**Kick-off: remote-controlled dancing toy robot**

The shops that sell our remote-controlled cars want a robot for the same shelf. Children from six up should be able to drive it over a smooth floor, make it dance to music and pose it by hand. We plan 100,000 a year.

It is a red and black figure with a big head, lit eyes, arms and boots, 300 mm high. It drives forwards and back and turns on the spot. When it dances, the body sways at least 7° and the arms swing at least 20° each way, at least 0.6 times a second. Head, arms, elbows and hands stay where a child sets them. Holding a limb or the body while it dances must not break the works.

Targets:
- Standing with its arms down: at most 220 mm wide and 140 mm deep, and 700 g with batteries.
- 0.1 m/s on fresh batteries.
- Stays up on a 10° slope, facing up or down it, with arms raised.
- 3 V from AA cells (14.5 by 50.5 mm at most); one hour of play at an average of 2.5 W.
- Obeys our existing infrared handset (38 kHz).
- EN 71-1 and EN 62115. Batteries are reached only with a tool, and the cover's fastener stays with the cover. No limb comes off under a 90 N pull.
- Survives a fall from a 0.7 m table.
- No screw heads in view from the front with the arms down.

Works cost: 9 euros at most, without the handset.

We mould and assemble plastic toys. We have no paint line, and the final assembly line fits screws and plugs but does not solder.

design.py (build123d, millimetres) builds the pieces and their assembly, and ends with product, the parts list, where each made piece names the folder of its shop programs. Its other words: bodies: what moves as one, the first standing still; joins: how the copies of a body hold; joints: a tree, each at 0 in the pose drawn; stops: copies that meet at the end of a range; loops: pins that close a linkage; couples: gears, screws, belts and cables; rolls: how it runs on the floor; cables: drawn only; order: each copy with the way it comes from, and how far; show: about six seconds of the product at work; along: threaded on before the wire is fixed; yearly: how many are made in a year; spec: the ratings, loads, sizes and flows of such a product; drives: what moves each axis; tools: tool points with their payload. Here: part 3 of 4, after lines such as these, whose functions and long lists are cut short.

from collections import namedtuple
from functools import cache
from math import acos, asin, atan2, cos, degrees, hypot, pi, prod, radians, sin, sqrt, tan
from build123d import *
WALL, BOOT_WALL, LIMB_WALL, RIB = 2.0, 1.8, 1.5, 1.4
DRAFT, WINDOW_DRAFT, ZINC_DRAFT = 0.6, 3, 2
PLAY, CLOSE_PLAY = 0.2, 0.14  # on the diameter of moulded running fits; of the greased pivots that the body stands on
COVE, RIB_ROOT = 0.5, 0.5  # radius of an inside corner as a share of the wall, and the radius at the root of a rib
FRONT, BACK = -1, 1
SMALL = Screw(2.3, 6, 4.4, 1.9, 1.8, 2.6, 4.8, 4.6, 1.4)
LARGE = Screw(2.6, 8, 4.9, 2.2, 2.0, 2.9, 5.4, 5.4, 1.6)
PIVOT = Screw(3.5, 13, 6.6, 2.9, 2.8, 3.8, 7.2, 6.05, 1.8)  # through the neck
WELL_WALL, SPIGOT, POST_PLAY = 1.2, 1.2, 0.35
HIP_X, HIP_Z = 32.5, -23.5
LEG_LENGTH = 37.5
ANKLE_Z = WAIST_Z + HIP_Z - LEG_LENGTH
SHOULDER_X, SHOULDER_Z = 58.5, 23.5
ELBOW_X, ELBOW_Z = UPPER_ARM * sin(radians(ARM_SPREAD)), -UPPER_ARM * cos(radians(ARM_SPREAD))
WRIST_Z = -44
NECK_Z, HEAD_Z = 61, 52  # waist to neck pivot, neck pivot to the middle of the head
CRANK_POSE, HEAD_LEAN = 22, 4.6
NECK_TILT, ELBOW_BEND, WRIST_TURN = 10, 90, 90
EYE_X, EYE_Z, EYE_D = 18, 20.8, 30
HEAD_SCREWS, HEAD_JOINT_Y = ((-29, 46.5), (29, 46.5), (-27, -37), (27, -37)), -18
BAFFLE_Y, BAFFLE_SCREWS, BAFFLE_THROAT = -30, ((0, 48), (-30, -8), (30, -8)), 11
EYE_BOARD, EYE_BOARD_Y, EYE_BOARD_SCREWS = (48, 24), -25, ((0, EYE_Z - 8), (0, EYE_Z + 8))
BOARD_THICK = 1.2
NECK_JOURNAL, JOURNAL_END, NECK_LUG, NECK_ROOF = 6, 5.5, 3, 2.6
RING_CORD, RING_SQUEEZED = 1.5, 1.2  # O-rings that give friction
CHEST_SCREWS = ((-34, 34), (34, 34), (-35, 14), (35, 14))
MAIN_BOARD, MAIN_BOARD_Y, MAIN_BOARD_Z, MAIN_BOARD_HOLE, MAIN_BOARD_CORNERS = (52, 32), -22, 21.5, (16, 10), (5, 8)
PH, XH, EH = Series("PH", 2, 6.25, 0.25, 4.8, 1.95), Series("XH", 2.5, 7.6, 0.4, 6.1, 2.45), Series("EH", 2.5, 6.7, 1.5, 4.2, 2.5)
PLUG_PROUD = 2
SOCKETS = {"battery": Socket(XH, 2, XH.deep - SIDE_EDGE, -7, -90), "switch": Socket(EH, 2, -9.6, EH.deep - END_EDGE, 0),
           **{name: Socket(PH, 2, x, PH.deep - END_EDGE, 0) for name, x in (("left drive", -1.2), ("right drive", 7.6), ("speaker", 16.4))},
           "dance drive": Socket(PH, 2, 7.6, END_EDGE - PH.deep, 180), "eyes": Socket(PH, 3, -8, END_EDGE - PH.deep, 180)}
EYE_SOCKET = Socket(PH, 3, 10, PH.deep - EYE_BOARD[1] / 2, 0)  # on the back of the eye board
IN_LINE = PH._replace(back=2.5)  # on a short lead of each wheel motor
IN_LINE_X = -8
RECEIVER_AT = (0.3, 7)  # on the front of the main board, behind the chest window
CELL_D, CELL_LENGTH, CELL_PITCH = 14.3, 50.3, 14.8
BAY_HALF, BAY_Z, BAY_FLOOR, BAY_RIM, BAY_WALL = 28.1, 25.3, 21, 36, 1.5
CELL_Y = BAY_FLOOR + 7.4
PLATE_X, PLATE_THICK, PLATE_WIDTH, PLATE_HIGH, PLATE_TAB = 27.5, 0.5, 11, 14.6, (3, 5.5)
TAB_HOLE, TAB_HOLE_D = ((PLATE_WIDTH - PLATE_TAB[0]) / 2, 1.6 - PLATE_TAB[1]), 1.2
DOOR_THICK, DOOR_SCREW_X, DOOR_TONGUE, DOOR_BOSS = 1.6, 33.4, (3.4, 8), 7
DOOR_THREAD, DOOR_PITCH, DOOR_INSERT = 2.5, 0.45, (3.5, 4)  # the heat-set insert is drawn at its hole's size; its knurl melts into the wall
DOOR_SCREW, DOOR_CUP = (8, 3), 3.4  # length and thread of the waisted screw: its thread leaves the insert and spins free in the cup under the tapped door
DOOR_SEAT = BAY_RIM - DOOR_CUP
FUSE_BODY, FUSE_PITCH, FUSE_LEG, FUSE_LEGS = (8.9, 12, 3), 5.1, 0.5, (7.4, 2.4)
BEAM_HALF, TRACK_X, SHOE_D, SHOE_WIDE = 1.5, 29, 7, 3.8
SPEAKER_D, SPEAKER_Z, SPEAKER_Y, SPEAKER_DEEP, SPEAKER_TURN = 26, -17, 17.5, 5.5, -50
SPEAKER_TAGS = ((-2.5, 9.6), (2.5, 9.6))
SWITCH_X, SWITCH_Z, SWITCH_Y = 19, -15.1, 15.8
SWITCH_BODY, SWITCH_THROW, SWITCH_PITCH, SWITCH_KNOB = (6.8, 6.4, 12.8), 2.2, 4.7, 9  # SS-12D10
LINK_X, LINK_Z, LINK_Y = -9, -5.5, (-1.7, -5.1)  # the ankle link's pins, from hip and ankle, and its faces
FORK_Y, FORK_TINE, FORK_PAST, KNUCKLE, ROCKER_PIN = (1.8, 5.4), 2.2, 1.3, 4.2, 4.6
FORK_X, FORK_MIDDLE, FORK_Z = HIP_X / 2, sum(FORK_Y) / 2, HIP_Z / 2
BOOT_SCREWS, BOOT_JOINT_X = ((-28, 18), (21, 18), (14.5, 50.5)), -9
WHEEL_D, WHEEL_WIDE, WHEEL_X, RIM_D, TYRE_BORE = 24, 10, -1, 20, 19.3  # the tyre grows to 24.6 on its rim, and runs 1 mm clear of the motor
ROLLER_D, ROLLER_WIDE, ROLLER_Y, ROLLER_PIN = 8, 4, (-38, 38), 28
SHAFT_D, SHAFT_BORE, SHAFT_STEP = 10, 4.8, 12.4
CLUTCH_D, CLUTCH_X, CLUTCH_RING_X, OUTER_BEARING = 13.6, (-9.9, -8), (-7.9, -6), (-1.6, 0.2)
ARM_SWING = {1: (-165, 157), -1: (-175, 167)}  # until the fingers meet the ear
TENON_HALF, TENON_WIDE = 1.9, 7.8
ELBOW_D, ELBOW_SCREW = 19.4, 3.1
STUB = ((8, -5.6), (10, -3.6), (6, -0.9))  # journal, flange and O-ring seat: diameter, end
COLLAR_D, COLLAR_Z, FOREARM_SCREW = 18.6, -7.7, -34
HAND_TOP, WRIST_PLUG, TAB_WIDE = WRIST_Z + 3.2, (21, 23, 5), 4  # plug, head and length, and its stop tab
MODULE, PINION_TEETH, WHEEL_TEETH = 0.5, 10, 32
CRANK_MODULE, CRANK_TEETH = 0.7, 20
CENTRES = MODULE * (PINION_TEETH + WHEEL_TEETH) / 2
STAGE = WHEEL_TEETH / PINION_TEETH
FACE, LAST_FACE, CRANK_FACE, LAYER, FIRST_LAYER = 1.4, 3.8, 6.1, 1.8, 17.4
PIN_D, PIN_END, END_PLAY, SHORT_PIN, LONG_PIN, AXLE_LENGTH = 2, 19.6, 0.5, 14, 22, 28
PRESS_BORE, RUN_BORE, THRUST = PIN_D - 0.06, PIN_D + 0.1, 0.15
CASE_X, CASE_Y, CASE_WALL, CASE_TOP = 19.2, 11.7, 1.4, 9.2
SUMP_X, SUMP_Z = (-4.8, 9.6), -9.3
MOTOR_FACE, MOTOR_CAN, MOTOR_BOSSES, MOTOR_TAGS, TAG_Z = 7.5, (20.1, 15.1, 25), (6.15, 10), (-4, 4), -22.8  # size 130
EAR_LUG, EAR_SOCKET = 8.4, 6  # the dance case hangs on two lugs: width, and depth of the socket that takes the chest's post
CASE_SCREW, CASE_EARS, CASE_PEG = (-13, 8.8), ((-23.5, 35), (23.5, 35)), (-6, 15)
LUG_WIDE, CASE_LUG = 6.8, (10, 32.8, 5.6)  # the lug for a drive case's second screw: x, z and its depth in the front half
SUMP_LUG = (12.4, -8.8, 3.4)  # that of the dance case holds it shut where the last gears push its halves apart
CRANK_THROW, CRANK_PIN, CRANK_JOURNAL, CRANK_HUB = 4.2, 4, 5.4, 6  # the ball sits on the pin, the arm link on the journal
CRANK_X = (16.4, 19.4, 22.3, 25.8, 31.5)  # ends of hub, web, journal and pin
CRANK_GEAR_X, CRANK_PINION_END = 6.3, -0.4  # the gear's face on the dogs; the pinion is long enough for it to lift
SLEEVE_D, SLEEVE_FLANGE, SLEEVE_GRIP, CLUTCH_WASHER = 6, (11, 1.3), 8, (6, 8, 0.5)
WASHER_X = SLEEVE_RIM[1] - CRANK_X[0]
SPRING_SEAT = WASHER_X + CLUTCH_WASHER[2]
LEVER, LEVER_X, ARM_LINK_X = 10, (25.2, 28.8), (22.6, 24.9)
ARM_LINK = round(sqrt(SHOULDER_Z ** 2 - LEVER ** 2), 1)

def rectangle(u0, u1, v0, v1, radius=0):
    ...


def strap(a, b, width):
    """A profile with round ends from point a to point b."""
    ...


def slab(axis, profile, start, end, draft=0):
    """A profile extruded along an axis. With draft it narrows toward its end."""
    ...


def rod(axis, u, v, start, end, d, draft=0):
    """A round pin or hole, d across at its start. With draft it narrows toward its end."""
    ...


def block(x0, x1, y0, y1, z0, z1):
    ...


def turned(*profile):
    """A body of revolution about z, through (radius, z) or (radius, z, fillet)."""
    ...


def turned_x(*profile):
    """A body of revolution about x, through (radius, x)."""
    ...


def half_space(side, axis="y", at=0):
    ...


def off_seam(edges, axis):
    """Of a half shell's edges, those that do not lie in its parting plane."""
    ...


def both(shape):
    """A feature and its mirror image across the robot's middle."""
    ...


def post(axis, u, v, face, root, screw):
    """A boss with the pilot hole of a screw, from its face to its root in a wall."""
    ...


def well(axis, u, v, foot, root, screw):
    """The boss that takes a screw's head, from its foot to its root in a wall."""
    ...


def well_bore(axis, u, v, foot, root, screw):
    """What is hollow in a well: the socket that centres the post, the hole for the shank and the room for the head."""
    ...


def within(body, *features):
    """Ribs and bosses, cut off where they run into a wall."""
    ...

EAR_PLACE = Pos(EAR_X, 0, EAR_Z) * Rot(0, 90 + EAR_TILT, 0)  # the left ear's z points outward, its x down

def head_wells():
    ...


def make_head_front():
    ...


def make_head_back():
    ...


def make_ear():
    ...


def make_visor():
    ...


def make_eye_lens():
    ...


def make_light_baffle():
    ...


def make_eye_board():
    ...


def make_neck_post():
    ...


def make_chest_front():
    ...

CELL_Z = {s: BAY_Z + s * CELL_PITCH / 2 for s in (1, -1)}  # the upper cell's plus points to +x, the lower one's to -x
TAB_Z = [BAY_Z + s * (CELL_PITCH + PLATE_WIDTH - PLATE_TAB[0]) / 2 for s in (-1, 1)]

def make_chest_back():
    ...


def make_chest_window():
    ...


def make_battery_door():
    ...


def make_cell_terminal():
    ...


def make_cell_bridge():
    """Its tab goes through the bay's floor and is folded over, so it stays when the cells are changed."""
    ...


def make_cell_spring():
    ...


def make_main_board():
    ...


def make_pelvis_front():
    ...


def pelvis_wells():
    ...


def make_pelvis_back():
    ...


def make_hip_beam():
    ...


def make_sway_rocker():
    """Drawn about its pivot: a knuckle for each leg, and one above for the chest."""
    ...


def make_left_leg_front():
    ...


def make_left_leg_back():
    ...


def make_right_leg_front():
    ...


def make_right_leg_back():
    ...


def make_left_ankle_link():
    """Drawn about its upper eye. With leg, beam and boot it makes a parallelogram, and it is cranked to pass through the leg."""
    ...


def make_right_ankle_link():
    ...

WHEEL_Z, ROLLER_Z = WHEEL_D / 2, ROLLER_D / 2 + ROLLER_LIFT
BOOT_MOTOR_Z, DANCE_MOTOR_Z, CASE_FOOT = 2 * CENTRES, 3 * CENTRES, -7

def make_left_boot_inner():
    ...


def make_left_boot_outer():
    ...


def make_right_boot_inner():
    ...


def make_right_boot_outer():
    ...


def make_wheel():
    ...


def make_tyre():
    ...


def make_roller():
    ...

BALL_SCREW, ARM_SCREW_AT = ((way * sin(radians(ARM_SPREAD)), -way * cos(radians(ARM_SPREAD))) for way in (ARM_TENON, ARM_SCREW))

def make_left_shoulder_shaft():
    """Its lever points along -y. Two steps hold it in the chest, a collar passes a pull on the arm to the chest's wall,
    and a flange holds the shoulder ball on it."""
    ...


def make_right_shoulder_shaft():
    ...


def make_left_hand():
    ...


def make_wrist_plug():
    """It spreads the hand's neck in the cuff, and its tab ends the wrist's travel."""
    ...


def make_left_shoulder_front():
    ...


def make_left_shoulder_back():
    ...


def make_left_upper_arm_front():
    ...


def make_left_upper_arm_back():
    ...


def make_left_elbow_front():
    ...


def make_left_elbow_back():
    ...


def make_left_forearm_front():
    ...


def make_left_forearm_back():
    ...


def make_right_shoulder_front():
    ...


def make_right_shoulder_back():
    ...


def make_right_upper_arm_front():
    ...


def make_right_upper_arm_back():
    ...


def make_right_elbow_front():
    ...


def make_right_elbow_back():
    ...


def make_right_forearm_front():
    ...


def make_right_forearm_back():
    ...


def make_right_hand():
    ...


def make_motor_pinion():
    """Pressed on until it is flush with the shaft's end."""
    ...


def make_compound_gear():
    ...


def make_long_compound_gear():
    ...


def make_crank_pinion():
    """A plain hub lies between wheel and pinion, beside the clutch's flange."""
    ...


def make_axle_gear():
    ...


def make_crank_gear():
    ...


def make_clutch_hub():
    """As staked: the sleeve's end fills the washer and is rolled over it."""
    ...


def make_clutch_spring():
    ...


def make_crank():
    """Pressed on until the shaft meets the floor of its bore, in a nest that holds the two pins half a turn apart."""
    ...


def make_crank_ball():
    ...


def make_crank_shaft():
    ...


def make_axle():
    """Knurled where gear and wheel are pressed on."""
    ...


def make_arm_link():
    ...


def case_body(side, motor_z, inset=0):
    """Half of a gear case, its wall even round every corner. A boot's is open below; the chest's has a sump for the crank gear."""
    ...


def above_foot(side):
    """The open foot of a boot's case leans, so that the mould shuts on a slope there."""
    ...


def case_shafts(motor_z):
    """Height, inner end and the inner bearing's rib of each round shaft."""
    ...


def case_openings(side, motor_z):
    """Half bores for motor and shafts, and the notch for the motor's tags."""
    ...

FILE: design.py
def case_lug(motor_z):
    """The lug for a case's second screw: over a boot's motor, or beside the chest's sump."""
    return CASE_LUG if motor_z == BOOT_MOTOR_Z else SUMP_LUG


def case_half(side, motor_z):
    floor, top, cap = side * (CASE_Y - 0.5), motor_z + CASE_TOP - 0.5, PIN_END + END_PLAY + 1
    second = motor_z - 2 * CENTRES
    motor_seat = rectangle(MOTOR_FACE + 0.15, MOTOR_FACE + 1.5, motor_z - 6, top, 0.3)  # for its nose; its tail lies in the end wall
    ribs = [rectangle(FIRST_LAYER - LAYER + THRUST + 0.1, CASE_X - 0.5, second - 1.85, second + 1.85),  # thrust face of the second gear
            *(rectangle(*rib, z - 1.95, z + 1.95) for z, _, rib in case_shafts(motor_z))]
    with BuildPart() as part:
        add(case_body(side, motor_z))
        add([(Pos(0, 0, z) * turned_x((0, CASE_X - 0.5), (2.3, CASE_X - 0.5), (2.3, cap), (0, cap + 0.05))) & half_space(side)
             for z, _, _ in case_shafts(motor_z)])
        add(case_body(side, motor_z, CASE_WALL), mode=Mode.SUBTRACT)
        if motor_z == BOOT_MOTOR_Z:
            add(above_foot(side), mode=Mode.INTERSECT)
        add(slab("y", motor_seat, 0, floor, -DRAFT) & case_body(side, motor_z, CASE_WALL / 2))
        fillet(off_seam(part.edges(Select.NEW), Axis.Y), RIB_ROOT)
        add(within(case_body(side, motor_z, CASE_WALL / 2), *(slab("y", rib, 0, floor, -DRAFT) for rib in ribs)))
        add(well("y", *CASE_SCREW, 0, floor, SMALL) if side == BACK else post("y", *CASE_SCREW, SPIGOT, floor, SMALL))
        lug_x, lug_z, lug_deep = case_lug(motor_z)
        half, lug_end = LUG_WIDE / 2, SPIGOT + SMALL.floor if side == BACK else -lug_deep
        if motor_z == BOOT_MOTOR_Z:
            lug = (strap((lug_x, lug_z - 1), (lug_x, lug_z), LUG_WIDE) + rectangle(lug_x - half, lug_x + half, top, lug_z)) & rectangle(0, 20, top, 50)
            add(slab("y", lug.face(), 0, lug_end, DRAFT))
        else:
            lug = rectangle(lug_x - half - CASE_WALL, lug_x + half, lug_z - half, 0, half)
            add(slab("y", lug, 0, lug_end, DRAFT) - case_body(side, motor_z, CASE_WALL / 2))
        if side == BACK:
            add([rod("y", lug_x, lug_z, 0, 4, SMALL.clear), rod("y", lug_x, lug_z, 0, SPIGOT, SMALL.post + 0.15)], mode=Mode.SUBTRACT)
        else:
            add(rod("y", lug_x, lug_z, SPIGOT, 0, SMALL.post))
            add(rod("y", lug_x, lug_z, SPIGOT, -6, SMALL.pilot, DRAFT), mode=Mode.SUBTRACT)
        if motor_z == BOOT_MOTOR_Z:
            tyre_room = block(WHEEL_X - WHEEL_WIDE / 2 - 0.4, WHEEL_X + WHEEL_WIDE / 2 + 0.4, side * 9, side * 13, -10, 9)
            add(tyre_room, mode=Mode.SUBTRACT)
            stop = IN_LINE_X - IN_LINE.back - 0.05
            add(slab("y", rectangle(stop - RIB, stop, top, top + 1.7), 0, side * 3, DRAFT))  # takes the push on the motor's socket
        else:
            ear_x, ear_z = CASE_EARS[1]
            ear = (strap((0, ear_z), (ear_x, ear_z), EAR_LUG) & rectangle(CASE_X - 0.7, 40, 0, 50)).face()
            add(both(slab("y", ear, 0, EAR_SOCKET if side == BACK else -CASE_WALL, DRAFT)))
            add(both(rod("y", ear_x, ear_z, -2, 2, LARGE.clear) + rod("y", ear_x, ear_z, CASE_WALL, 8, LARGE.post + POST_PLAY, -DRAFT)),
                mode=Mode.SUBTRACT)
            if side == BACK:  # the fork that works the sway rocker
                slot = (KNUCKLE + CLOSE_PLAY) / 2 - 0.04
                add(both(slab("y", rectangle(slot, slot + FORK_TINE, FORK_Z - FORK_PAST, SUMP_Z + 1.2), 0, FORK_Y[1] + 0.4, DRAFT)))
                add(rod("y", *CASE_PEG, 9, 13, 3), mode=Mode.SUBTRACT)
            else:  # the main board stands on these, so that the chest's front is a plain cover
                add(both(post("y", MAIN_BOARD_HOLE[0], MAIN_BOARD_Z + MAIN_BOARD_HOLE[1], MAIN_BOARD_Y, CASE_WALL - 0.3 - CASE_Y, SMALL)))
        add([*case_openings(side, motor_z), *([well_bore("y", *CASE_SCREW, 0, 13, SMALL)] if side == BACK else [])], mode=Mode.SUBTRACT)
    return part.part


@cache
def make_drive_case_front():
    return case_half(FRONT, BOOT_MOTOR_Z)


@cache
def make_drive_case_back():
    return case_half(BACK, BOOT_MOTOR_Z)


@cache
def make_dance_case_front():
    return case_half(FRONT, DANCE_MOTOR_Z)


@cache
def make_dance_case_back():
    return case_half(BACK, DANCE_MOTOR_Z)


# ---------------------------------------------------------------- bought parts

@cache
def make_motor():
    """Size 130 can, shaft along +z from its front face; the solder tags stand on its upper flat."""
    wide, flats, long = MOTOR_CAN
    with BuildPart() as part:
        with BuildSketch():
            Circle(wide / 2)
            Rectangle(wide, flats, mode=Mode.INTERSECT)
        extrude(amount=-long)
        fillet([edge for end in part.faces().filter_by(Axis.Z) for edge in end.edges()], 0.5)
        add([rod("z", 0, 0, 0, 1.6, MOTOR_BOSSES[0]), rod("z", 0, 0, -long, -long - 2, MOTOR_BOSSES[1])])
        add([block(x - 0.8, x + 0.8, flats / 2, flats / 2 + 3, TAG_Z - 0.2, TAG_Z + 0.2) for x in MOTOR_TAGS])
        add(rod("z", 0, 0, 2, -long, PIN_D + 0.04), mode=Mode.SUBTRACT)
    return part.part


@cache
def make_motor_shaft():
    """Its end is knurled for the pinion."""
    with BuildPart() as part:
        add(rod("z", 0, 0, -MOTOR_CAN[2] + 0.1, FIRST_LAYER - MOTOR_FACE, PIN_D))
    return part.part


def tapping_screw(screw, flange=0):
    r, head = screw.d / 2, screw.head / 2
    with BuildPart() as part:
        with BuildSketch(Plane.XZ):
            Polygon((0, -screw.length), (r * 0.2, -screw.length), (r, 0.8 * screw.d - screw.length), (r, 0), (head, 0), (head, screw.high * 0.58),
                    (head * 0.66, screw.high), (0, screw.high), align=None)
        revolve()
        if flange:
            Cylinder(flange / 2, 0.5, align=(Align.CENTER, Align.CENTER, Align.MIN))
        with Locations((0, 0, screw.high)), PolarLocations(0, 2, angular_range=180):
            Box(screw.d, 0.5, 1.6, mode=Mode.SUBTRACT)
    return part.part


def make_small_screw():
    return tapping_screw(SMALL)


def make_large_screw():
    return tapping_screw(LARGE)


def make_neck_screw():
    return tapping_screw(PIVOT)


def make_washer_head_screw():
    return tapping_screw(SMALL, 6.4)


def make_door_screw():
    """Captive pan-head screw, waisted between its head and its thread."""
    r, (long, thread) = DOOR_THREAD / 2, DOOR_SCREW
    with BuildPart() as part:
        add(turned((0, -long), (r - 0.2, -long), (r, 0.2 - long), (r, thread - long), (0.9, thread - long + 0.1), (0.9, 0), (2.5, 0), (2.5, 1.2),
                   (1.7, 2.1), (0, 2.1)))
        with Locations((0, 0, 2.1)), PolarLocations(0, 2, angular_range=180):
            Box(DOOR_THREAD, 0.5, 1.8, mode=Mode.SUBTRACT)
    return part.part


def make_door_insert():
    with BuildPart() as part:
        add(rod("z", 0, 0, 0, -DOOR_INSERT[1], DOOR_INSERT[0]))
        add(rod("z", 0, 0, 0, -DOOR_INSERT[1], DOOR_THREAD), mode=Mode.SUBTRACT)
    return part.part


def make_fuse():
    """Radial resettable fuse; its legs point along +z from z = 0, and the one for the lead is cut short."""
    wide, high, thick = FUSE_BODY
    with BuildPart() as part:
        add(slab("x", rectangle(-wide / 2, wide / 2, -high, 0, 3), -thick / 2, thick / 2))
        add([rod("z", s * FUSE_LEG, s * FUSE_PITCH / 2, -1.5, long, FUSE_LEG) for s, long in zip((1, -1), FUSE_LEGS)])
    return part.part


def dowel(length):
    with BuildPart() as part:
        Cylinder(PIN_D / 2, length, align=(Align.CENTER, Align.CENTER, Align.MIN))
        chamfer(part.edges().filter_by(GeomType.CIRCLE), 0.2)
    return part.part


def o_ring(bore):
    with BuildPart() as part:
        Torus((bore + RING_CORD) / 2, RING_CORD / 2)
    return part.part


def make_short_pin():
    return dowel(SHORT_PIN)


def make_long_pin():
    return dowel(LONG_PIN)


def make_roller_pin():
    return dowel(ROLLER_PIN)


def make_neck_ring():
    return o_ring(NECK_JOURNAL)


def make_elbow_ring():
    return o_ring(STUB[2][0])


def make_shoulder_ring():
    return o_ring(SHAFT_D)


def make_clutch_washer():
    bore, outside, thick = CLUTCH_WASHER
    with BuildPart() as part:
        add(rod("z", 0, 0, 0, thick, outside) - rod("z", 0, 0, 0, thick, bore))
    return part.part


def make_cell():
    r = CELL_D / 2
    with BuildPart() as part:
        add(turned((0, 0), (r - 0.4, 0), (r, 0.5), (r, CELL_LENGTH - 1.7), (r - 0.4, CELL_LENGTH - 1.2), (2.55, CELL_LENGTH - 1.2),
                   (2.55, CELL_LENGTH), (0, CELL_LENGTH)))
    return part.part


def make_speaker():
    """Its cone faces +z from z = 0."""
    r = SPEAKER_D / 2
    with BuildPart() as part:
        add(turned((0, -SPEAKER_DEEP), (7, -SPEAKER_DEEP), (7, -3), (r, -2), (r, 0), (r - 1.6, 0), (5, -1.4), (0, -0.6)))
        add([block(x - 1, x + 1, y - 1, y + 1, -3.4, -2) for x, y in SPEAKER_TAGS])
    return part.part


def make_switch():
    """The front of its case is at y = 0, the tags point to -y."""
    wide, deep, long = SWITCH_BODY
    with BuildPart() as part:
        add(block(-wide / 2, wide / 2, -deep, 0, -long / 2, long / 2))
        add([block(-0.6, 0.6, -deep - 2.4, -deep, z - 0.2, z + 0.2) for z in (-SWITCH_PITCH, 0, SWITCH_PITCH)])
        add(block(-1.55, 1.55, -2, 0, -1.5 - SWITCH_THROW / 2, 1.5 + SWITCH_THROW / 2), mode=Mode.SUBTRACT)
        add(block(-2.05, 2.05, -3.1, -1.9, -2.5 - SWITCH_THROW / 2, 2.5 + SWITCH_THROW / 2), mode=Mode.SUBTRACT)
    return part.part


def make_switch_slider():
    with BuildPart() as part:
        add([block(-1.5, 1.5, -2, SWITCH_KNOB, -1.5, 1.5), block(-2, 2, -3.05, -1.95, -2.5, 2.5)])
    return part.part


def make_infrared_receiver():
    """It lies on the board and looks along +z."""
    with BuildPart() as part:
        Box(5, 6.95, 2.8, align=(Align.CENTER, Align.CENTER, Align.MIN))
        with Locations((0, 0.8, 2.7)):
            Sphere(2.1)
    return part.part


def socket(series, ways):
    """The middle of its pin row is at the origin, its mouth looks to -y; the slot in its roof takes the plug's key."""
    _, pitch, deep, back, high, rim = series
    half = (ways - 1) * pitch / 2 + rim
    with BuildPart() as part:
        add(block(-half, half, -deep, back, 0, high))
        add([block(0.55 - half, half - 0.55, -deep, -1.4, 0.6, high - 0.6), block(-0.6, 0.6, -deep, -2.6, 1, high)], mode=Mode.SUBTRACT)
    return part.part


def plug(series, ways):
    """Drawn as it sits in its socket."""
    _, pitch, deep, _, high, rim = series
    half = (ways - 1) * pitch / 2 + rim - 0.05
    with BuildPart() as part:
        add(block(-half, half, -deep - PLUG_PROUD, -deep, 0.15, high - 0.15))
        add([block(0.48 - half, half - 0.48, -deep, -1.4, 0.59, high - 0.59), block(-0.5, 0.5, -deep, -2.8, 1, high - 0.15)])
    return part.part


def make_two_way_socket():
    return socket(PH, 2)


def make_three_way_socket():
    return socket(PH, 3)


def make_power_socket():
    return socket(XH, 2)


def make_switch_socket():
    return socket(EH, 2)


def make_motor_socket():
    return socket(IN_LINE, 2)


def make_two_way_plug():
    return plug(PH, 2)


def make_three_way_plug():
    return plug(PH, 3)


def make_power_plug():
    return plug(XH, 2)


def make_switch_plug():
    return plug(EH, 2)



SIDES = {"left": 1, "right": -1}
FROM_BEHIND, FROM_FRONT = Rot(-90, 0, 0), Rot(90, 0, 0)  # where a screw's head looks

CHEST_LEAN = -degrees(asin(CRANK_THROW * sin(radians(CRANK_POSE)) / TRACK_X))
SWAY = degrees(asin(CRANK_THROW / TRACK_X))
PELVIS_AT = Pos(0, 0, ANKLE_Z + LEG_LENGTH * cos(radians(CHEST_LEAN)) - HIP_Z)
CHEST_AT = PELVIS_AT * Rot(0, CHEST_LEAN, 0)
NECK_AT = CHEST_AT * Pos(0, 0, NECK_Z)
HEAD_AT = NECK_AT * Rot(0, HEAD_LEAN, 0) * Pos(0, 0, HEAD_Z)
LEG_AT = {s: PELVIS_AT * Pos(s * HIP_X, 0, HIP_Z) * Rot(0, CHEST_LEAN, 0) for s in (1, -1)}
ANKLE_LINK_AT = {s: PELVIS_AT * Pos(s * (HIP_X + LINK_X), 0, HIP_Z + LINK_Z) * Rot(0, CHEST_LEAN, 0) for s in (1, -1)}
BOOT_AT = {s: Pos(s * HIP_X - LEG_LENGTH * sin(radians(CHEST_LEAN)), 0, 0) for s in (1, -1)}
DRIVE_AT = {s: BOOT_AT[s] * Pos(0, 0, WHEEL_Z) for s in (1, -1)}
BALL_AT = {s: CHEST_AT * Pos(s * SHOULDER_X, 0, SHOULDER_Z) for s in (1, -1)}
ELBOW_AT = {s: BALL_AT[s] * Pos(s * ELBOW_X, 0, ELBOW_Z) for s in (1, -1)}
MAIN_BOARD_AT = CHEST_AT * Location(Plane((0, MAIN_BOARD_Y - BOARD_THICK, MAIN_BOARD_Z), x_dir=(-1, 0, 0), z_dir=(0, 1, 0)))
EYE_BOARD_AT = HEAD_AT * Pos(0, EYE_BOARD_Y + BOARD_THICK, EYE_Z) * FROM_FRONT
SPEAKER_AT = PELVIS_AT * Location(Plane((0, SPEAKER_Y, SPEAKER_Z), x_dir=(-1, 0, 0), z_dir=(0, 1, 0))) * Rot(0, 0, SPEAKER_TURN)
FUSE_AT = CHEST_AT * Pos(PLATE_X - 1.5 * FUSE_LEG, BAY_FLOOR + TAB_HOLE[1] - FUSE_PITCH / 2, TAB_Z[1] + PLATE_TAB[0] / 2 - FUSE_LEGS[0])
SWITCH_AT = PELVIS_AT * Pos(SWITCH_X, SWITCH_Y, SWITCH_Z)
SOCKET_AT = {name: MAIN_BOARD_AT * Pos(x, y, BOARD_THICK) * Rot(0, 0, turn) for name, (_, _, x, y, turn) in SOCKETS.items()}
SOCKET_AT["eye board"] = EYE_BOARD_AT * Pos(EYE_SOCKET.x, EYE_SOCKET.y) * Rot(0, 180, 0)
SOCKET_AT |= {f"{n} motor": DRIVE_AT[s] * Pos(IN_LINE_X, 0, BOOT_MOTOR_Z + CASE_TOP) * Rot(0, 0, 90) for n, s in SIDES.items()}
TWO_WAY = ("left drive", "right drive", "speaker", "dance drive")
THREE_WAY, MOTOR_LEADS = ("eyes", "eye board"), ("left motor", "right motor")


def rocker_angle(lean):
    """How far the sway rocker turns against a chest that leans so."""
    return degrees(asin(2 * sin(radians(lean)))) - lean


ROCKER_AT = PELVIS_AT * Pos(0, 0, HIP_Z) * Rot(0, -rocker_angle(CHEST_LEAN), 0)


def along_x(x, y, z, way=1, x_dir=(0, 1, 0)):
    """Places a piece whose own axis is z along +x or -x."""
    return Location(Plane((x, y, z), x_dir=x_dir, z_dir=(way, 0, 0)))


# The four-bar from each crank pin to its shoulder lever, in the chest's y and z
CRANK_WAY = {s: (0, -s * cos(radians(CRANK_POSE)), -s * sin(radians(CRANK_POSE))) for s in (1, -1)}
CRANK_PIN_AT = {s: Vector(CRANK_WAY[s]) * CRANK_THROW for s in (1, -1)}
CRANK_BALL_AT = {s: CRANK_PIN_AT[s] + (s * TRACK_X * cos(radians(CHEST_LEAN)), 0, 0) for s in (1, -1)}


def lever_angle(pin):
    """How far below level the shoulder lever points."""
    reach = hypot(pin.Y, SHOULDER_Z - pin.Z)
    return degrees(atan2(SHOULDER_Z - pin.Z, -pin.Y) - acos((LEVER ** 2 + reach ** 2 - ARM_LINK ** 2) / (2 * LEVER * reach)))


LEVER_ANGLE = {s: lever_angle(CRANK_PIN_AT[s]) for s in (1, -1)}
LEVER_SWING = [f(lever_angle(Vector(0, cos(radians(a)), sin(radians(a))) * CRANK_THROW) for a in range(360)) for f in (min, max)]
LEVER_PIN_AT = {s: Vector(0, -LEVER * cos(radians(LEVER_ANGLE[s])), SHOULDER_Z - LEVER * sin(radians(LEVER_ANGLE[s]))) for s in (1, -1)}
SHAFT_AT = {s: CHEST_AT * Pos(0, 0, SHOULDER_Z) * Rot(LEVER_ANGLE[s], 0, 0) for s in (1, -1)}
ARM_LINK_AT = {s: CHEST_AT * along_x(s * ARM_LINK_X[0], CRANK_PIN_AT[s].Y, CRANK_PIN_AT[s].Z, s, LEVER_PIN_AT[s] - CRANK_PIN_AT[s]) for s in (1, -1)}

# Gear trains: frame, the motor's height, and each mesh from the motor on as (height of the driven shaft, ratio)
CRANK_STAGE = CRANK_TEETH / PINION_TEETH
Train = namedtuple("Train", "at body output pose motor_z meshes")
TRAINS = {"left drive": Train(DRIVE_AT[1], "left boot", "left wheel", 0, BOOT_MOTOR_Z, [(CENTRES, STAGE), (0, STAGE)] * 2),
          "right drive": Train(DRIVE_AT[-1], "right boot", "right wheel", 0, BOOT_MOTOR_Z, [(CENTRES, STAGE), (0, STAGE)] * 2),
          "dance drive": Train(CHEST_AT, "chest", "dance crank", 90 + CRANK_POSE, DANCE_MOTOR_Z,
                               [(2 * CENTRES, STAGE), (CENTRES, STAGE)] * 2 + [(0, CRANK_STAGE)])}


def gear_at(train, k):
    """The place of the k-th gear; 0 is the motor's pinion. Each is turned so that its teeth mesh."""
    angle = train.pose * prod(-ratio for _, ratio in train.meshes[k:])
    x = CRANK_GEAR_X if k == 5 else FIRST_LAYER - LAYER * max(k - 1, 0)
    return train.at * Pos(x, 0, train.meshes[k - 1][0] if k else train.motor_z) * Rot(angle, 0, 0) * Rot(0, -90, 0)


def motor_at(train):
    return train.at * along_x(MOTOR_FACE, 0, train.motor_z)


def from_behind(frame, x, z, foot, screw):
    return frame * Pos(x, foot + SPIGOT + screw.floor, z) * FROM_BEHIND


LARGE_SCREWS = {
    "head": [from_behind(HEAD_AT, x, z, HEAD_JOINT_Y, LARGE) for x, z in HEAD_SCREWS],
    "baffle": [HEAD_AT * Pos(x, BAFFLE_Y + LARGE.floor, z) * FROM_BEHIND for x, z in BAFFLE_SCREWS],
    "chest": [from_behind(CHEST_AT, x, z, 0, LARGE) for x, z in CHEST_SCREWS],
    "gearbox": [CHEST_AT * Pos(x, -CASE_WALL, z) * FROM_FRONT for x, z in CASE_EARS],
    "pelvis": [from_behind(PELVIS_AT, x, z, foot, LARGE) for x, z, foot in pelvis_wells()],
    **{f"{n} boot": [BOOT_AT[s] * along_x(s * (BOOT_JOINT_X + SPIGOT + LARGE.floor), y, z, s) for y, z in BOOT_SCREWS] for n, s in SIDES.items()}}
SMALL_SCREWS = {
    "eye board": [HEAD_AT * Pos(x, EYE_BOARD_Y + BOARD_THICK, z) * FROM_BEHIND for x, z in EYE_BOARD_SCREWS],
    "main board": [CHEST_AT * Pos(s * MAIN_BOARD_HOLE[0], MAIN_BOARD_Y - BOARD_THICK, MAIN_BOARD_Z + MAIN_BOARD_HOLE[1]) * FROM_FRONT
                   for s in (1, -1)],
    **{name: [from_behind(train.at, x, z, 0, SMALL) for x, z in (CASE_SCREW, case_lug(train.motor_z)[:2])] for name, train in TRAINS.items()},
    **{f"{n} leg": [from_behind(LEG_AT[s], 0, 0, BEAM_HALF + 0.1, SMALL)] for n, s in SIDES.items()},
    **{f"{n} shoulder": [from_behind(BALL_AT[s], s * BALL_SCREW[0], BALL_SCREW[1], TENON_HALF, SMALL)] for n, s in SIDES.items()},
    **{f"{n} upper arm": [from_behind(BALL_AT[s], s * ARM_SCREW_AT[0], ARM_SCREW_AT[1], 0, SMALL)] for n, s in SIDES.items()},
    **{f"{n} elbow": [from_behind(ELBOW_AT[s], s * ELBOW_SCREW, 0, 0, SMALL)] for n, s in SIDES.items()},
    **{f"{n} forearm": [from_behind(ELBOW_AT[s], 0, FOREARM_SCREW, 0, SMALL)] for n, s in SIDES.items()}}

if __name__ == "__main__":
    left, right, dance = TRAINS.values()
    small_screw, large_screw, short_pin, roller_pin = make_small_screw(), make_large_screw(), make_short_pin(), make_roller_pin()
    washer_head_screw, cell, elbow_ring = make_washer_head_screw(), make_cell(), make_elbow_ring()
    cell_spring, shoulder_ring = make_cell_spring(), make_shoulder_ring()
    assembly = Compound(children=[
        PELVIS_AT * make_pelvis_front(),  # Pelvis front-1
        PELVIS_AT * make_pelvis_back(),  # Pelvis back-1
        PELVIS_AT * make_hip_beam(),  # Hip beam-1
        ROCKER_AT * make_sway_rocker(),  # Sway rocker-1
        SPEAKER_AT * make_speaker(),  # Speaker-1
        SWITCH_AT * make_switch(),  # Power switch-1
        SWITCH_AT * Pos(0, 0, SWITCH_THROW / 2) * make_switch_slider(),  # Switch slider-1
        CHEST_AT * make_chest_front(),  # Chest front-1
        CHEST_AT * make_chest_back(),  # Chest back-1
        CHEST_AT * make_chest_window(),  # Chest window-1
        MAIN_BOARD_AT * make_main_board(),  # Main board-1
        MAIN_BOARD_AT * Pos(*RECEIVER_AT) * Rot(180, 0, 0) * make_infrared_receiver(),  # Infrared receiver-1
        SOCKET_AT["battery"] * make_power_socket(),  # Power socket-1
        SOCKET_AT["battery"] * make_power_plug(),  # Power plug-1
        SOCKET_AT["switch"] * make_switch_socket(),  # Switch socket-1
        SOCKET_AT["switch"] * make_switch_plug(),  # Switch plug-1
        *[SOCKET_AT[name] * make_two_way_socket() for name in TWO_WAY],  # Two-way socket
        *[SOCKET_AT[name] * make_motor_socket() for name in MOTOR_LEADS],  # Motor socket
        *[SOCKET_AT[name] * make_two_way_plug() for name in TWO_WAY + MOTOR_LEADS],  # Two-way plug
        *[SOCKET_AT[name] * make_three_way_socket() for name in THREE_WAY],  # Three-way socket
        *[SOCKET_AT[name] * make_three_way_plug() for name in THREE_WAY],  # Three-way plug
        CHEST_AT * Pos(0, BAY_RIM, BAY_Z) * make_battery_door(),  # Battery door-1
        CHEST_AT * Pos(DOOR_SCREW_X, BAY_RIM + DOOR_THICK, BAY_Z) * FROM_BEHIND * make_door_screw(),  # Door screw-1
        CHEST_AT * Pos(DOOR_SCREW_X, DOOR_SEAT, BAY_Z) * FROM_BEHIND * make_door_insert(),  # Door insert-1
        FUSE_AT * make_fuse(),  # Fuse-1
        *[CHEST_AT * along_x(PLATE_X + PLATE_THICK * (s > 0), BAY_FLOOR, CELL_Z[s], -s, (0, 0, s)) * make_cell_terminal() for s in (1, -1)],  # Cell terminal
        CHEST_AT * along_x(-PLATE_X, BAY_FLOOR, BAY_Z, -1, (0, 0, 1)) * make_cell_bridge(),  # Cell bridge-1
        *[CHEST_AT * along_x(-s * PLATE_X, CELL_Y, CELL_Z[s], s) * cell_spring for s in (1, -1)],  # Cell spring
        *[CHEST_AT * along_x(s * (PLATE_X - CELL_LENGTH), CELL_Y, CELL_Z[s], s) * cell for s in (1, -1)],  # Cell
        NECK_AT * make_neck_post(),  # Neck post-1
        NECK_AT * Pos(0, (NECK_LUG + RING_SQUEEZED) / 2, 0) * FROM_BEHIND * make_neck_ring(),  # Neck friction ring-1
        HEAD_AT * make_head_front(),  # Head front-1
        HEAD_AT * make_head_back(),  # Head back-1
        from_behind(HEAD_AT, *head_wells()[-1]) * make_neck_screw(),  # Neck screw-1
        *[HEAD_AT * Rot(0, 0, turn) * EAR_PLACE * make_ear() for turn in (0, 180)],  # Ear
        HEAD_AT * make_visor(),  # Visor-1
        HEAD_AT * make_eye_lens(),  # Eye lens-1
        HEAD_AT * make_light_baffle(),  # Light baffle-1
        EYE_BOARD_AT * make_eye_board(),  # Eye board-1
        CHEST_AT * make_dance_case_front(),  # Dance case front-1
        CHEST_AT * make_dance_case_back(),  # Dance case back-1
        *[DRIVE_AT[s] * make_drive_case_front() for s in (1, -1)],  # Drive case front
        *[DRIVE_AT[s] * make_drive_case_back() for s in (1, -1)],  # Drive case back
        *[motor_at(train) * make_motor() for train in TRAINS.values()],  # Motor
        *[motor_at(train) * make_motor_shaft() for train in TRAINS.values()],  # Motor shaft
        *[gear_at(train, 0) * make_motor_pinion() for train in TRAINS.values()],  # Motor pinion
        *[gear_at(train, k) * make_compound_gear() for train in TRAINS.values() for k in (1, 2)],  # Compound gear
        *[gear_at(train, 3) * make_long_compound_gear() for train in TRAINS.values()],  # Long compound gear
        *[train.at * along_x(PIN_END, 0, train.motor_z - CENTRES, -1) * short_pin for train in TRAINS.values()],  # Gear pin
        CHEST_AT * along_x(PIN_END, 0, CENTRES, -1) * make_long_pin(),  # Long gear pin-1
        gear_at(dance, 4) * make_crank_pinion(),  # Crank pinion-1
        gear_at(dance, 5) * make_crank_gear(),  # Crank gear-1
        gear_at(dance, 5) * make_clutch_hub(),  # Clutch hub-1
        CHEST_AT * along_x(SPRING_SEAT, 0, 0) * make_clutch_spring(),  # Clutch spring-1
        CHEST_AT * along_x(WASHER_X, 0, 0) * make_clutch_washer(),  # Clutch washer-1
        CHEST_AT * along_x(0, 0, 0, 1, CRANK_WAY[1]) * make_crank_shaft(),  # Crank shaft-1
        *[CHEST_AT * along_x(s * CRANK_X[1], 0, 0, s, CRANK_WAY[s]) * make_crank() for s in (1, -1)],  # Crank
        *[CHEST_AT * along_x(*CRANK_BALL_AT[s], -s) * make_crank_ball() for s in (1, -1)],  # Crank ball
        *[gear_at(train, 4) * make_axle_gear() for train in (left, right)],  # Axle gear
        *[DRIVE_AT[s] * along_x(PIN_END, 0, 0, -1) * make_axle() for s in (1, -1)],  # Axle
        *[DRIVE_AT[s] * along_x(WHEEL_X, 0, 0) * make_wheel() for s in (1, -1)],  # Wheel
        *[DRIVE_AT[s] * along_x(WHEEL_X, 0, 0) * make_tyre() for s in (1, -1)],  # Tyre
        *[BOOT_AT[s] * along_x(0, y, ROLLER_Z) * make_roller() for s in (1, -1) for y in ROLLER_Y],  # Roller
        *[BOOT_AT[s] * along_x(-ROLLER_PIN / 2, y, ROLLER_Z) * roller_pin for s in (1, -1) for y in ROLLER_Y],  # Roller pin
        BOOT_AT[1] * make_left_boot_inner(),  # Left boot inner-1
        BOOT_AT[1] * make_left_boot_outer(),  # Left boot outer-1
        BOOT_AT[-1] * make_right_boot_inner(),  # Right boot inner-1
        BOOT_AT[-1] * make_right_boot_outer(),  # Right boot outer-1
        LEG_AT[1] * make_left_leg_front(),  # Left leg front-1
        LEG_AT[1] * make_left_leg_back(),  # Left leg back-1
        LEG_AT[-1] * make_right_leg_front(),  # Right leg front-1
        LEG_AT[-1] * make_right_leg_back(),  # Right leg back-1
        ANKLE_LINK_AT[1] * make_left_ankle_link(),  # Left ankle link-1
        ANKLE_LINK_AT[-1] * make_right_ankle_link(),  # Right ankle link-1
        *[ARM_LINK_AT[s] * make_arm_link() for s in (1, -1)],  # Arm link
        *[SHAFT_AT[s] * along_x(s * (ARM_LINK_X[0] - 0.2), -LEVER, 0, -s) * washer_head_screw for s in (1, -1)],  # Link screw
        PELVIS_AT * Pos(0, FORK_Y[1] + 0.15, HIP_Z) * FROM_BEHIND * washer_head_screw,  # Link screw-3
        SHAFT_AT[1] * make_left_shoulder_shaft(),  # Left shoulder shaft-1
        SHAFT_AT[-1] * make_right_shoulder_shaft(),  # Right shoulder shaft-1
        *[BALL_AT[s] * along_x(s * sum(CLUTCH_RING_X) / 2, 0, 0) * shoulder_ring for s in (1, -1)],  # Shoulder friction ring
        BALL_AT[1] * make_left_shoulder_front(),  # Left shoulder front-1
        BALL_AT[1] * make_left_shoulder_back(),  # Left shoulder back-1
        BALL_AT[-1] * make_right_shoulder_front(),  # Right shoulder front-1
        BALL_AT[-1] * make_right_shoulder_back(),  # Right shoulder back-1
        BALL_AT[1] * make_left_upper_arm_front(),  # Left upper arm front-1
        BALL_AT[1] * make_left_upper_arm_back(),  # Left upper arm back-1
        BALL_AT[-1] * make_right_upper_arm_front(),  # Right upper arm front-1
        BALL_AT[-1] * make_right_upper_arm_back(),  # Right upper arm back-1
        *[ELBOW_AT[s] * along_x(s * (STUB[2][1] - 1.8), 0, 0) * elbow_ring for s in (1, -1)],  # Elbow friction ring
        ELBOW_AT[1] * make_left_elbow_front(),  # Left elbow front-1
        ELBOW_AT[1] * make_left_elbow_back(),  # Left elbow back-1
        ELBOW_AT[-1] * make_right_elbow_front(),  # Right elbow front-1
        ELBOW_AT[-1] * make_right_elbow_back(),  # Right elbow back-1
        ELBOW_AT[1] * make_left_forearm_front(),  # Left forearm front-1
        ELBOW_AT[1] * make_left_forearm_back(),  # Left forearm back-1
        ELBOW_AT[-1] * make_right_forearm_front(),  # Right forearm front-1
        ELBOW_AT[-1] * make_right_forearm_back(),  # Right forearm back-1
        ELBOW_AT[1] * make_left_hand(),  # Left hand-1
        ELBOW_AT[-1] * make_right_hand(),  # Right hand-1
        *[ELBOW_AT[s] * Pos(0, 0, HAND_TOP) * make_wrist_plug() for s in (1, -1)],  # Wrist plug
        *[place * large_screw for places in LARGE_SCREWS.values() for place in places],  # Large screw
        *[place * small_screw for places in SMALL_SCREWS.values() for place in places],  # Small screw
    ])


# ---------------------------------------------------------------- the product

def point(frame, x=0, y=0, z=0):
    return [round(v, 3) for v in (frame * Pos(x, y, z)).position]


def way(frame, x, y, z):
    return [round(v, 5) for v in ((frame * Pos(x, y, z)).position - frame.position).normalized()]


def screws(*joints):
    """The copies of the screws that close these joints."""
    names = []
    for kind, table in (("Large", LARGE_SCREWS), ("Small", SMALL_SCREWS)):
        owners = [joint for joint, places in table.items() for _ in places]
        names += [f"{kind} screw-{k}" for k, joint in enumerate(owners, 1) if joint in joints]
    return names


def pair(side, link):
    return [f"{side.capitalize()} {link} {half}-1" for half in (("inner", "outer") if link == "boot" else ("front", "back"))]


def made(material, finish, *names):
    return {name: {"folder": name.lower().replace(" ", "_"), "material": material, "finish": finish} for name in names}


def handed(*names):
    return [f"{side} {name}" for name in names for side in ("Left", "Right")]


def hinge(name, on, at, axis, **more):
    return {"name": name, "type": "hinge", "on": on, "moves": more.pop("moves", name), "at": at, "axis": axis, **more}


def put(copies, direction=None, travel=30):
    return {"put": [copies] if isinstance(copies, str) else copies, **({"from": direction, "travel": travel} if direction else {})}


RED, BLACK, NATURAL = "#d3140f glossy plastic", "#111214 glossy plastic", "#ece8da plastic"
POM, SWITCH_NAME = "acetal (POM)", "slide switch SS-12D10G9, 12.8 x 6.8 x 6.4, 3 A"
MOTOR_NAME = "DC motor 130, brushed, 3 V 0.56 A, 9700 rpm, 0.74 mN m, stall 3.5 mN m, knurled shaft, with 100 nF suppression capacitor"
BEHIND, AHEAD, ACROSS = [0, 1, 0], [0, -1, 0], way(CHEST_AT, 1, 0, 0)

pieces = {
    **made("ABS", RED, "Head front", "Head back", "Chest front", "Chest back", "Battery door", "Pelvis front", "Pelvis back",
           *handed("boot inner", "boot outer", "shoulder front", "shoulder back", "elbow front", "elbow back")),
    **made("ABS", BLACK, "Ear", *handed("leg front", "leg back", "upper arm front", "upper arm back", "forearm front", "forearm back")),
    **made("ABS", NATURAL, "Light baffle", "Dance case front", "Dance case back", "Drive case front", "Drive case back"),
    **made("PC", "#07080a glossy plastic", "Visor", "Chest window"),  # smoked; the chest window passes infrared
    **made("PC", "#22d4ff plastic", "Eye lens"),  # translucent
    **made(POM, BLACK, "Neck post", "Wheel", *handed("shoulder shaft")),
    **made(POM, RED, "Roller"),
    **made("zinc", "zinc", "Hip beam", *handed("ankle link")),
    **made(POM, NATURAL, "Motor pinion", "Compound gear", "Long compound gear", "Axle gear", "Crank pinion", "Crank gear", "Clutch hub", "Crank",
           "Crank ball", "Arm link", "Sway rocker", "Wrist plug"),
    **made("TPE", RED, *handed("hand")),
    **made("TPE", "black rubber", "Tyre"),
    **made("cold-heading steel C10C", "nickel", "Axle"),
    **made("brass C360", "brass", "Crank shaft"),
    **made("brass C260", "nickel", "Cell terminal", "Cell bridge"),
    **made("spring steel", "nickel", "Cell spring"),
    **made("spring steel", "steel", "Clutch spring"),
    **made("FR4", "green", "Main board", "Eye board"),
    "Motor": {"bought": MOTOR_NAME, "finish": "zinc steel", "material": "steel", "grams": 16},
    "Motor shaft": {"bought": MOTOR_NAME, "finish": "steel", "material": "steel", "grams": 0.9},
    "Speaker": {"bought": "speaker 26 mm, 16 ohm 0.5 W", "finish": "dark grey plastic", "material": "steel", "grams": 6},
    "Power switch": {"bought": SWITCH_NAME, "finish": "zinc steel", "material": "steel", "grams": 0.8},
    "Switch slider": {"bought": SWITCH_NAME, "finish": "black plastic", "material": "PA6", "grams": 0.2},
    "Infrared receiver": {"bought": "infrared receiver TSOP38238, 38 kHz, 2.5 to 5.5 V", "finish": "black plastic", "material": "epoxy",
                          "grams": 0.4},
    "Power socket": {"bought": "socket JST S2B-XH-A-1, 3 A", "finish": "white plastic", "material": "PA6", "grams": 0.25},
    "Power plug": {"bought": "crimp plug JST XHP-2, 3 A", "finish": "white plastic", "material": "PA6", "grams": 0.25},
    "Switch socket": {"bought": "socket JST S2B-EH, 3 A", "finish": "white plastic", "material": "PA6", "grams": 0.2},
    "Switch plug": {"bought": "crimp plug JST EHR-2, 3 A", "finish": "white plastic", "material": "PA6", "grams": 0.2},
    "Motor socket": {"bought": "in-line crimp socket, 2 ways, 2.0 pitch, for JST PHR-2, 2 A", "finish": "white plastic", "material": "PA6", "grams": 0.2},
    "Two-way socket": {"bought": "socket JST S2B-PH-K, 2 A", "finish": "white plastic", "material": "PA6", "grams": 0.12},
    "Three-way socket": {"bought": "socket JST S3B-PH-K, 2 A", "finish": "white plastic", "material": "PA6", "grams": 0.16},
    "Two-way plug": {"bought": "crimp plug JST PHR-2, 2 A", "finish": "white plastic", "material": "PA6", "grams": 0.12},
    "Three-way plug": {"bought": "crimp plug JST PHR-3, 2 A", "finish": "white plastic", "material": "PA6", "grams": 0.16},
    "Fuse": {"bought": "resettable fuse, radial PTC, 1.85 A hold, 3.7 A trip, 16 V", "finish": "yellow plastic", "material": "epoxy", "grams": 0.4},
    "Cell": {"bought": "CELL AA"},
    "Door insert": {"bought": f"INSERT M{DOOR_THREAD}x{DOOR_INSERT[1]}"},
    "Door screw": {"bought": "captive pan-head screw M2.5 x 8, thread 3 long", "finish": "zinc steel", "material": "steel", "grams": 0.5,
                   "threads": [{"male": True, "d": DOOR_THREAD, "pitch": DOOR_PITCH, "from": [0, 0, DOOR_SCREW[1] - DOOR_SCREW[0]],
                                "to": [0, 0, -DOOR_SCREW[0]]}]},
    "Clutch washer": {"bought": "shim washer 6 x 8 x 0.5", "finish": "zinc steel", "material": "steel", "grams": 0.09},
    "Gear pin": {"bought": f"ISO2338 {PIN_D}x{SHORT_PIN}"},
    "Long gear pin": {"bought": f"ISO2338 {PIN_D}x{LONG_PIN}"},
    "Roller pin": {"bought": f"ISO2338 {PIN_D}x{ROLLER_PIN}"},
    "Neck friction ring": {"bought": f"ORING {NECK_JOURNAL}x{RING_CORD}"},
    "Elbow friction ring": {"bought": f"ORING {STUB[2][0]}x{RING_CORD}"},
    "Shoulder friction ring": {"bought": f"ORING {SHAFT_D}x{RING_CORD}"},
    "Large screw": {"bought": f"TAPPING {LARGE.d}x{LARGE.length}"},
    "Neck screw": {"bought": f"TAPPING {PIVOT.d}x{PIVOT.length}"},
    "Small screw": {"bought": f"TAPPING {SMALL.d}x{SMALL.length}"},
    "Link screw": {"bought": "washer-head tapping screw 2.3 x 6", "finish": "zinc steel", "material": "steel", "grams": 0.4,
                   "threads": [{"male": True, "d": SMALL.d, "pitch": -1.0, "from": [0, 0, 0], "to": [0, 0, -SMALL.length]}]}}
pieces["Cell bridge"]["set"] = pieces["Clutch hub"]["set"] = True

MAIN_SOCKETS = {"battery": "Power socket-1", "switch": "Switch socket-1", **{name: f"Two-way socket-{k}" for k, name in enumerate(TWO_WAY, 1)},
                "eyes": "Three-way socket-1"}
MAIN_PLUGS = {name: copy.replace("socket", "plug") for name, copy in MAIN_SOCKETS.items()}
# The pelvis is taken as the body that stands still; on the floor the boots stay, and the pelvis sways over them
bodies = {
    "pelvis": ["Pelvis front-1", "Pelvis back-1", "Hip beam-1", "Link screw-3", "Speaker-1", "Power switch-1", *screws("pelvis")],
    "sway rocker": ["Sway rocker-1"],
    "power switch": ["Switch slider-1"],
    "chest": ["Chest front-1", "Chest back-1", "Chest window-1", "Main board-1", "Infrared receiver-1", "Battery door-1", "Door screw-1",
              "Door insert-1", "Cell terminal-1", "Cell terminal-2", "Cell bridge-1", "Cell spring-1", "Cell spring-2", "Cell-1", "Cell-2", "Fuse-1",
              "Neck post-1", "Dance case front-1", "Dance case back-1", "Motor-3", "Gear pin-3", "Long gear pin-1",
              *MAIN_SOCKETS.values(), *MAIN_PLUGS.values(), *screws("chest", "gearbox", "main board", "dance drive")],
    "head": ["Head front-1", "Head back-1", "Ear-1", "Ear-2", "Visor-1", "Eye lens-1", "Light baffle-1", "Eye board-1", "Three-way socket-2",
             "Three-way plug-2", "Neck friction ring-1", "Neck screw-1", *screws("head", "baffle", "eye board")],
    # The crank gear turns with its hub as long as the clutch holds
    "dance crank": ["Crank shaft-1", "Clutch hub-1", "Crank gear-1", "Clutch spring-1", "Clutch washer-1", "Crank-1", "Crank-2"]}
sway = [round(end - CHEST_LEAN, 2) for end in (-SWAY, SWAY)]
joints = [
    hinge("waist", "pelvis", point(PELVIS_AT), BEHIND, moves="chest", range=sway),
    hinge("dance crank", "chest", point(CHEST_AT), ACROSS),
    hinge("sway rocker", "pelvis", point(ROCKER_AT, y=FORK_MIDDLE), AHEAD,
          range=[round(rocker_angle(end) - rocker_angle(CHEST_LEAN), 2) for end in (-SWAY, SWAY)]),
    hinge("neck", "chest", point(NECK_AT), BEHIND, moves="head", range=[-NECK_TILT - HEAD_LEAN, NECK_TILT - HEAD_LEAN],
          holds_by=["Neck friction ring-1", "Neck post-1"]),
    {"name": "power switch", "type": "slide", "on": "pelvis", "moves": "power switch", "at": point(SWITCH_AT), "axis": [0, 0, -1],
     "range": [0, SWITCH_THROW], "holds_by": ["Switch slider-1", "Power switch-1"]}]
joins = [["Chest window-1", "Chest front-1", "glue"], ["Power switch-1", "Pelvis back-1", "glue"], ["Speaker-1", "Pelvis back-1", "glue"],
         ["Cell spring-1", "Cell bridge-1", "solder"], ["Cell spring-2", "Cell terminal-2", "solder"], ["Fuse-1", "Cell terminal-1", "solder"],
         *([copy, "Main board-1", "solder"] for copy in ("Infrared receiver-1", *MAIN_SOCKETS.values())), ["Three-way socket-2", "Eye board-1", "solder"],
         ["Cell bridge-1", "Chest back-1", "stake"], ["Clutch hub-1", "Clutch washer-1", "stake"],
         ["Door insert-1", "Chest back-1", "press"],  # knurled and set in hot
         # Plugs have friction locks, and are pulled by hand
         *([plug, plug.replace("plug", "socket"), "press"] for plug in (*MAIN_PLUGS.values(), "Three-way plug-2")),
         *([copy, "Crank shaft-1", "press"] for copy in ("Clutch hub-1", "Crank-1", "Crank-2"))]
loops = [{"between": ["chest", "sway rocker"], "type": "slot", "at": point(ROCKER_AT, 0, FORK_MIDDLE, -FORK_Z), "axis": BEHIND,
          "along": way(CHEST_AT, 0, 0, 1)}]
couples, stops, order = [], [], []

for k, (n, s) in enumerate(SIDES.items(), 1):
    N, rollers = n.capitalize(), {"toe": 2 * k - 1, "heel": 2 * k}
    forward = way(CHEST_AT, -1, 0, 0)
    bodies |= {
        f"{n} leg": [*pair(n, "leg"), *screws(f"{n} leg")],
        f"{n} boot": [*pair(n, "boot"), f"Drive case front-{k}", f"Drive case back-{k}", f"Motor-{k}", f"Gear pin-{k}", f"Motor socket-{k}",
                      f"Two-way plug-{len(TWO_WAY) + k}", *(f"Roller pin-{r}" for r in rollers.values()), *screws(f"{n} boot", f"{n} drive")],
        f"{n} ankle link": [f"{N} ankle link-1"],
        f"{n} wheel": [f"Axle-{k}", f"Axle gear-{k}", f"Wheel-{k}", f"Tyre-{k}"],
        **{f"{n} {end} roller": [f"Roller-{r}"] for end, r in rollers.items()},
        f"{n} shoulder shaft": [f"{N} shoulder shaft-1", f"Link screw-{k}", f"Shoulder friction ring-{k}"],
        f"{n} arm link": [f"Arm link-{k}"],
        f"{n} upper arm": [*pair(n, "shoulder"), *pair(n, "upper arm"), f"Elbow friction ring-{k}", *screws(f"{n} shoulder", f"{n} upper arm")],
        f"{n} forearm": [*pair(n, "elbow"), *pair(n, "forearm"), *screws(f"{n} elbow", f"{n} forearm")],
        f"{n} hand": [f"{N} hand-1", f"Wrist plug-{k}"],
        f"{n} crank ball": [f"Crank ball-{k}"]}
    shoe, creep = point(CHEST_AT, *CRANK_BALL_AT[s]), TRACK_X * (cos(radians(SWAY)) - cos(radians(CHEST_LEAN)))
    joints += [
        # The ball turns on its pin as well as sliding on it
        {"name": f"{n} crank ball", "type": "slide", "on": "dance crank", "moves": f"{n} crank ball", "at": shoe, "axis": way(CHEST_AT, s, 0, 0),
         "range": [round(creep, 2), 0.04]},
        hinge(f"{n} hip", "pelvis", point(LEG_AT[s]), BEHIND, moves=f"{n} leg", range=sway),
        hinge(f"{n} ankle", f"{n} leg", point(BOOT_AT[s], z=ANKLE_Z), AHEAD, moves=f"{n} boot", range=sway),
        hinge(f"{n} ankle link", f"{n} boot", point(ANKLE_LINK_AT[s], z=-LEG_LENGTH), BEHIND, range=sway),
        hinge(f"{n} wheel", f"{n} boot", point(DRIVE_AT[s], WHEEL_X), [1, 0, 0]),
        *(hinge(f"{n} {end} roller", f"{n} boot", point(BOOT_AT[s], 0, y, ROLLER_Z), [1, 0, 0]) for end, y in zip(rollers, ROLLER_Y)),
        hinge(f"{n} shoulder", "chest", point(CHEST_AT, s * 37, 0, SHOULDER_Z), ACROSS, moves=f"{n} shoulder shaft",
              range=[round(end - LEVER_ANGLE[s], 2) for end in LEVER_SWING]),
        hinge(f"{n} arm link", f"{n} shoulder shaft", point(SHAFT_AT[s], s * sum(ARM_LINK_X) / 2, -LEVER), ACROSS),
        # The shoulder's O-ring bears on both halves of the ball, as do the elbow's and the hand's neck on theirs
        hinge(f"{n} shoulder clutch", f"{n} shoulder shaft", point(BALL_AT[s], s * CLUTCH_RING_X[1]), forward, moves=f"{n} upper arm",
              range=list(ARM_SWING[s]), holds_by=[f"Shoulder friction ring-{k}", f"{N} shoulder back-1"]),
        hinge(f"{n} elbow", f"{n} upper arm", point(ELBOW_AT[s], s * STUB[0][1]), forward, moves=f"{n} forearm", range=[0, ELBOW_BEND],
              holds_by=[f"Elbow friction ring-{k}", f"{N} elbow back-1"]),
        hinge(f"{n} wrist", f"{n} forearm", point(ELBOW_AT[s], z=WRIST_Z), way(CHEST_AT, 0, 0, 1), moves=f"{n} hand", range=[-WRIST_TURN, WRIST_TURN],
              holds_by=[f"{N} hand-1", f"{N} forearm back-1"])]
    stops += [{"joint": f"{n} wrist", "at": end, "between": [f"Wrist plug-{k}", f"{N} forearm back-1"]} for end in (-WRIST_TURN, WRIST_TURN)]
    loops += [
        {"between": ["pelvis", f"{n} crank ball"], "type": "slot", "at": shoe, "axis": ACROSS, "along": BEHIND},
        {"between": [f"{n} leg", "sway rocker"], "type": "slot", "at": point(ROCKER_AT, s * FORK_X, FORK_MIDDLE), "axis": BEHIND,
         "along": way(LEG_AT[s], 1, 0, 0)},
        {"between": [f"{n} ankle link", "pelvis"], "at": point(ANKLE_LINK_AT[s], y=sum(LINK_Y) / 2), "axis": BEHIND},
        {"between": [f"{n} arm link", "dance crank"], "at": point(ARM_LINK_AT[s], z=1.2), "axis": ACROSS}]
    joins += [[f"Axle gear-{k}", f"Axle-{k}", "press"], [f"Wheel-{k}", f"Axle-{k}", "press"], [f"Wrist plug-{k}", f"{N} hand-1", "press"],
              [f"Motor socket-{k}", f"Drive case back-{k}", "glue"], [f"Two-way plug-{len(TWO_WAY) + k}", f"Motor socket-{k}", "press"],
              [f"Tyre-{k}", f"Wheel-{k}", "press"]]  # the tyre is stretched on by hand

for k, (name, train) in enumerate(TRAINS.items(), 1):
    dances = name == "dance drive"
    gears = [f"Motor pinion-{k}", f"Compound gear-{2 * k - 1}", f"Compound gear-{2 * k}", f"Long compound gear-{k}",
             *(["Crank pinion-1", "Crank gear-1"] if dances else [f"Axle gear-{k}"])]
    shafts = [f"{name} rotor", *(f"{name} gear {i}" for i in range(1, len(gears) - 1)), train.output]
    axis, against, up = way(train.at, 1, 0, 0), way(train.at, -1, 0, 0), way(train.at, 0, 0, 1)
    for i, (_, ratio) in enumerate(train.meshes):
        bodies[shafts[i]] = [gears[i], *([] if i else [f"Motor shaft-{k}"])]
        joints.append(hinge(shafts[i], train.body, point(gear_at(train, i), z=1), axis))
        couples.append({"follows": shafts[i], "drive": shafts[i + 1], "ratio": -ratio, "between": gears[i:i + 2]})
    joins.append([gears[0], f"Motor shaft-{k}", "press"])
    case = ["Dance case back-1", "Dance case front-1"] if dances else [f"Drive case back-{k}", f"Drive case front-{k}"]
    order += [{"group": f"{name} motor", "steps": [put([f"Motor-{k}", f"Motor shaft-{k}"]), put(gears[0], axis, 10)]},
              {"group": f"{name} first shaft", "steps": [put(f"Gear pin-{k}"), put(gears[3], axis, 20), put(gears[1], axis, 20)]}]
    if dances:
        order += [{"group": "second shaft", "steps": [put("Long gear pin-1"), put(gears[4], axis), put(gears[2], axis)]}]
        # A pin through the hub guides the free spring; a ring holds the washer down while the sleeve's end is staked
        order += [{"group": "clutch", "steps": [put("Clutch hub-1"), put(gears[5], against), put("Clutch spring-1", against),
                                                put("Clutch washer-1", against, 15)]}]
        output = [put("Crank shaft-1"), put("Crank-2", against, 15), put("@clutch", axis, 45), put("Crank-1", axis, 15), put("@second shaft", up)]
        lead = []
    else:
        order += [{"group": f"{name} wheel", "steps": [put(f"Wheel-{k}"), put(f"Tyre-{k}", axis, 15)]}]
        output = [put(f"Axle-{k}"), put(gears[4], axis), put(f"@{name} wheel", against, 20), put(gears[2], axis)]
        lead = [put(f"Motor socket-{k}", up, 10), put(f"Two-way plug-{len(TWO_WAY) + k}", axis, 5.5)]
    order += [{"group": f"{name} train", "steps": [*output, put(f"@{name} first shaft", up), put(f"@{name} motor", up)]},
              {"group": name, "steps": [put(case[0]), put(f"@{name} train", AHEAD), put(case[1], AHEAD), put(screws(name), BEHIND, 20), *lead]}]

legs = [put("Hip beam-1"), put(["Left ankle link-1", "Right ankle link-1"], AHEAD, 15)]
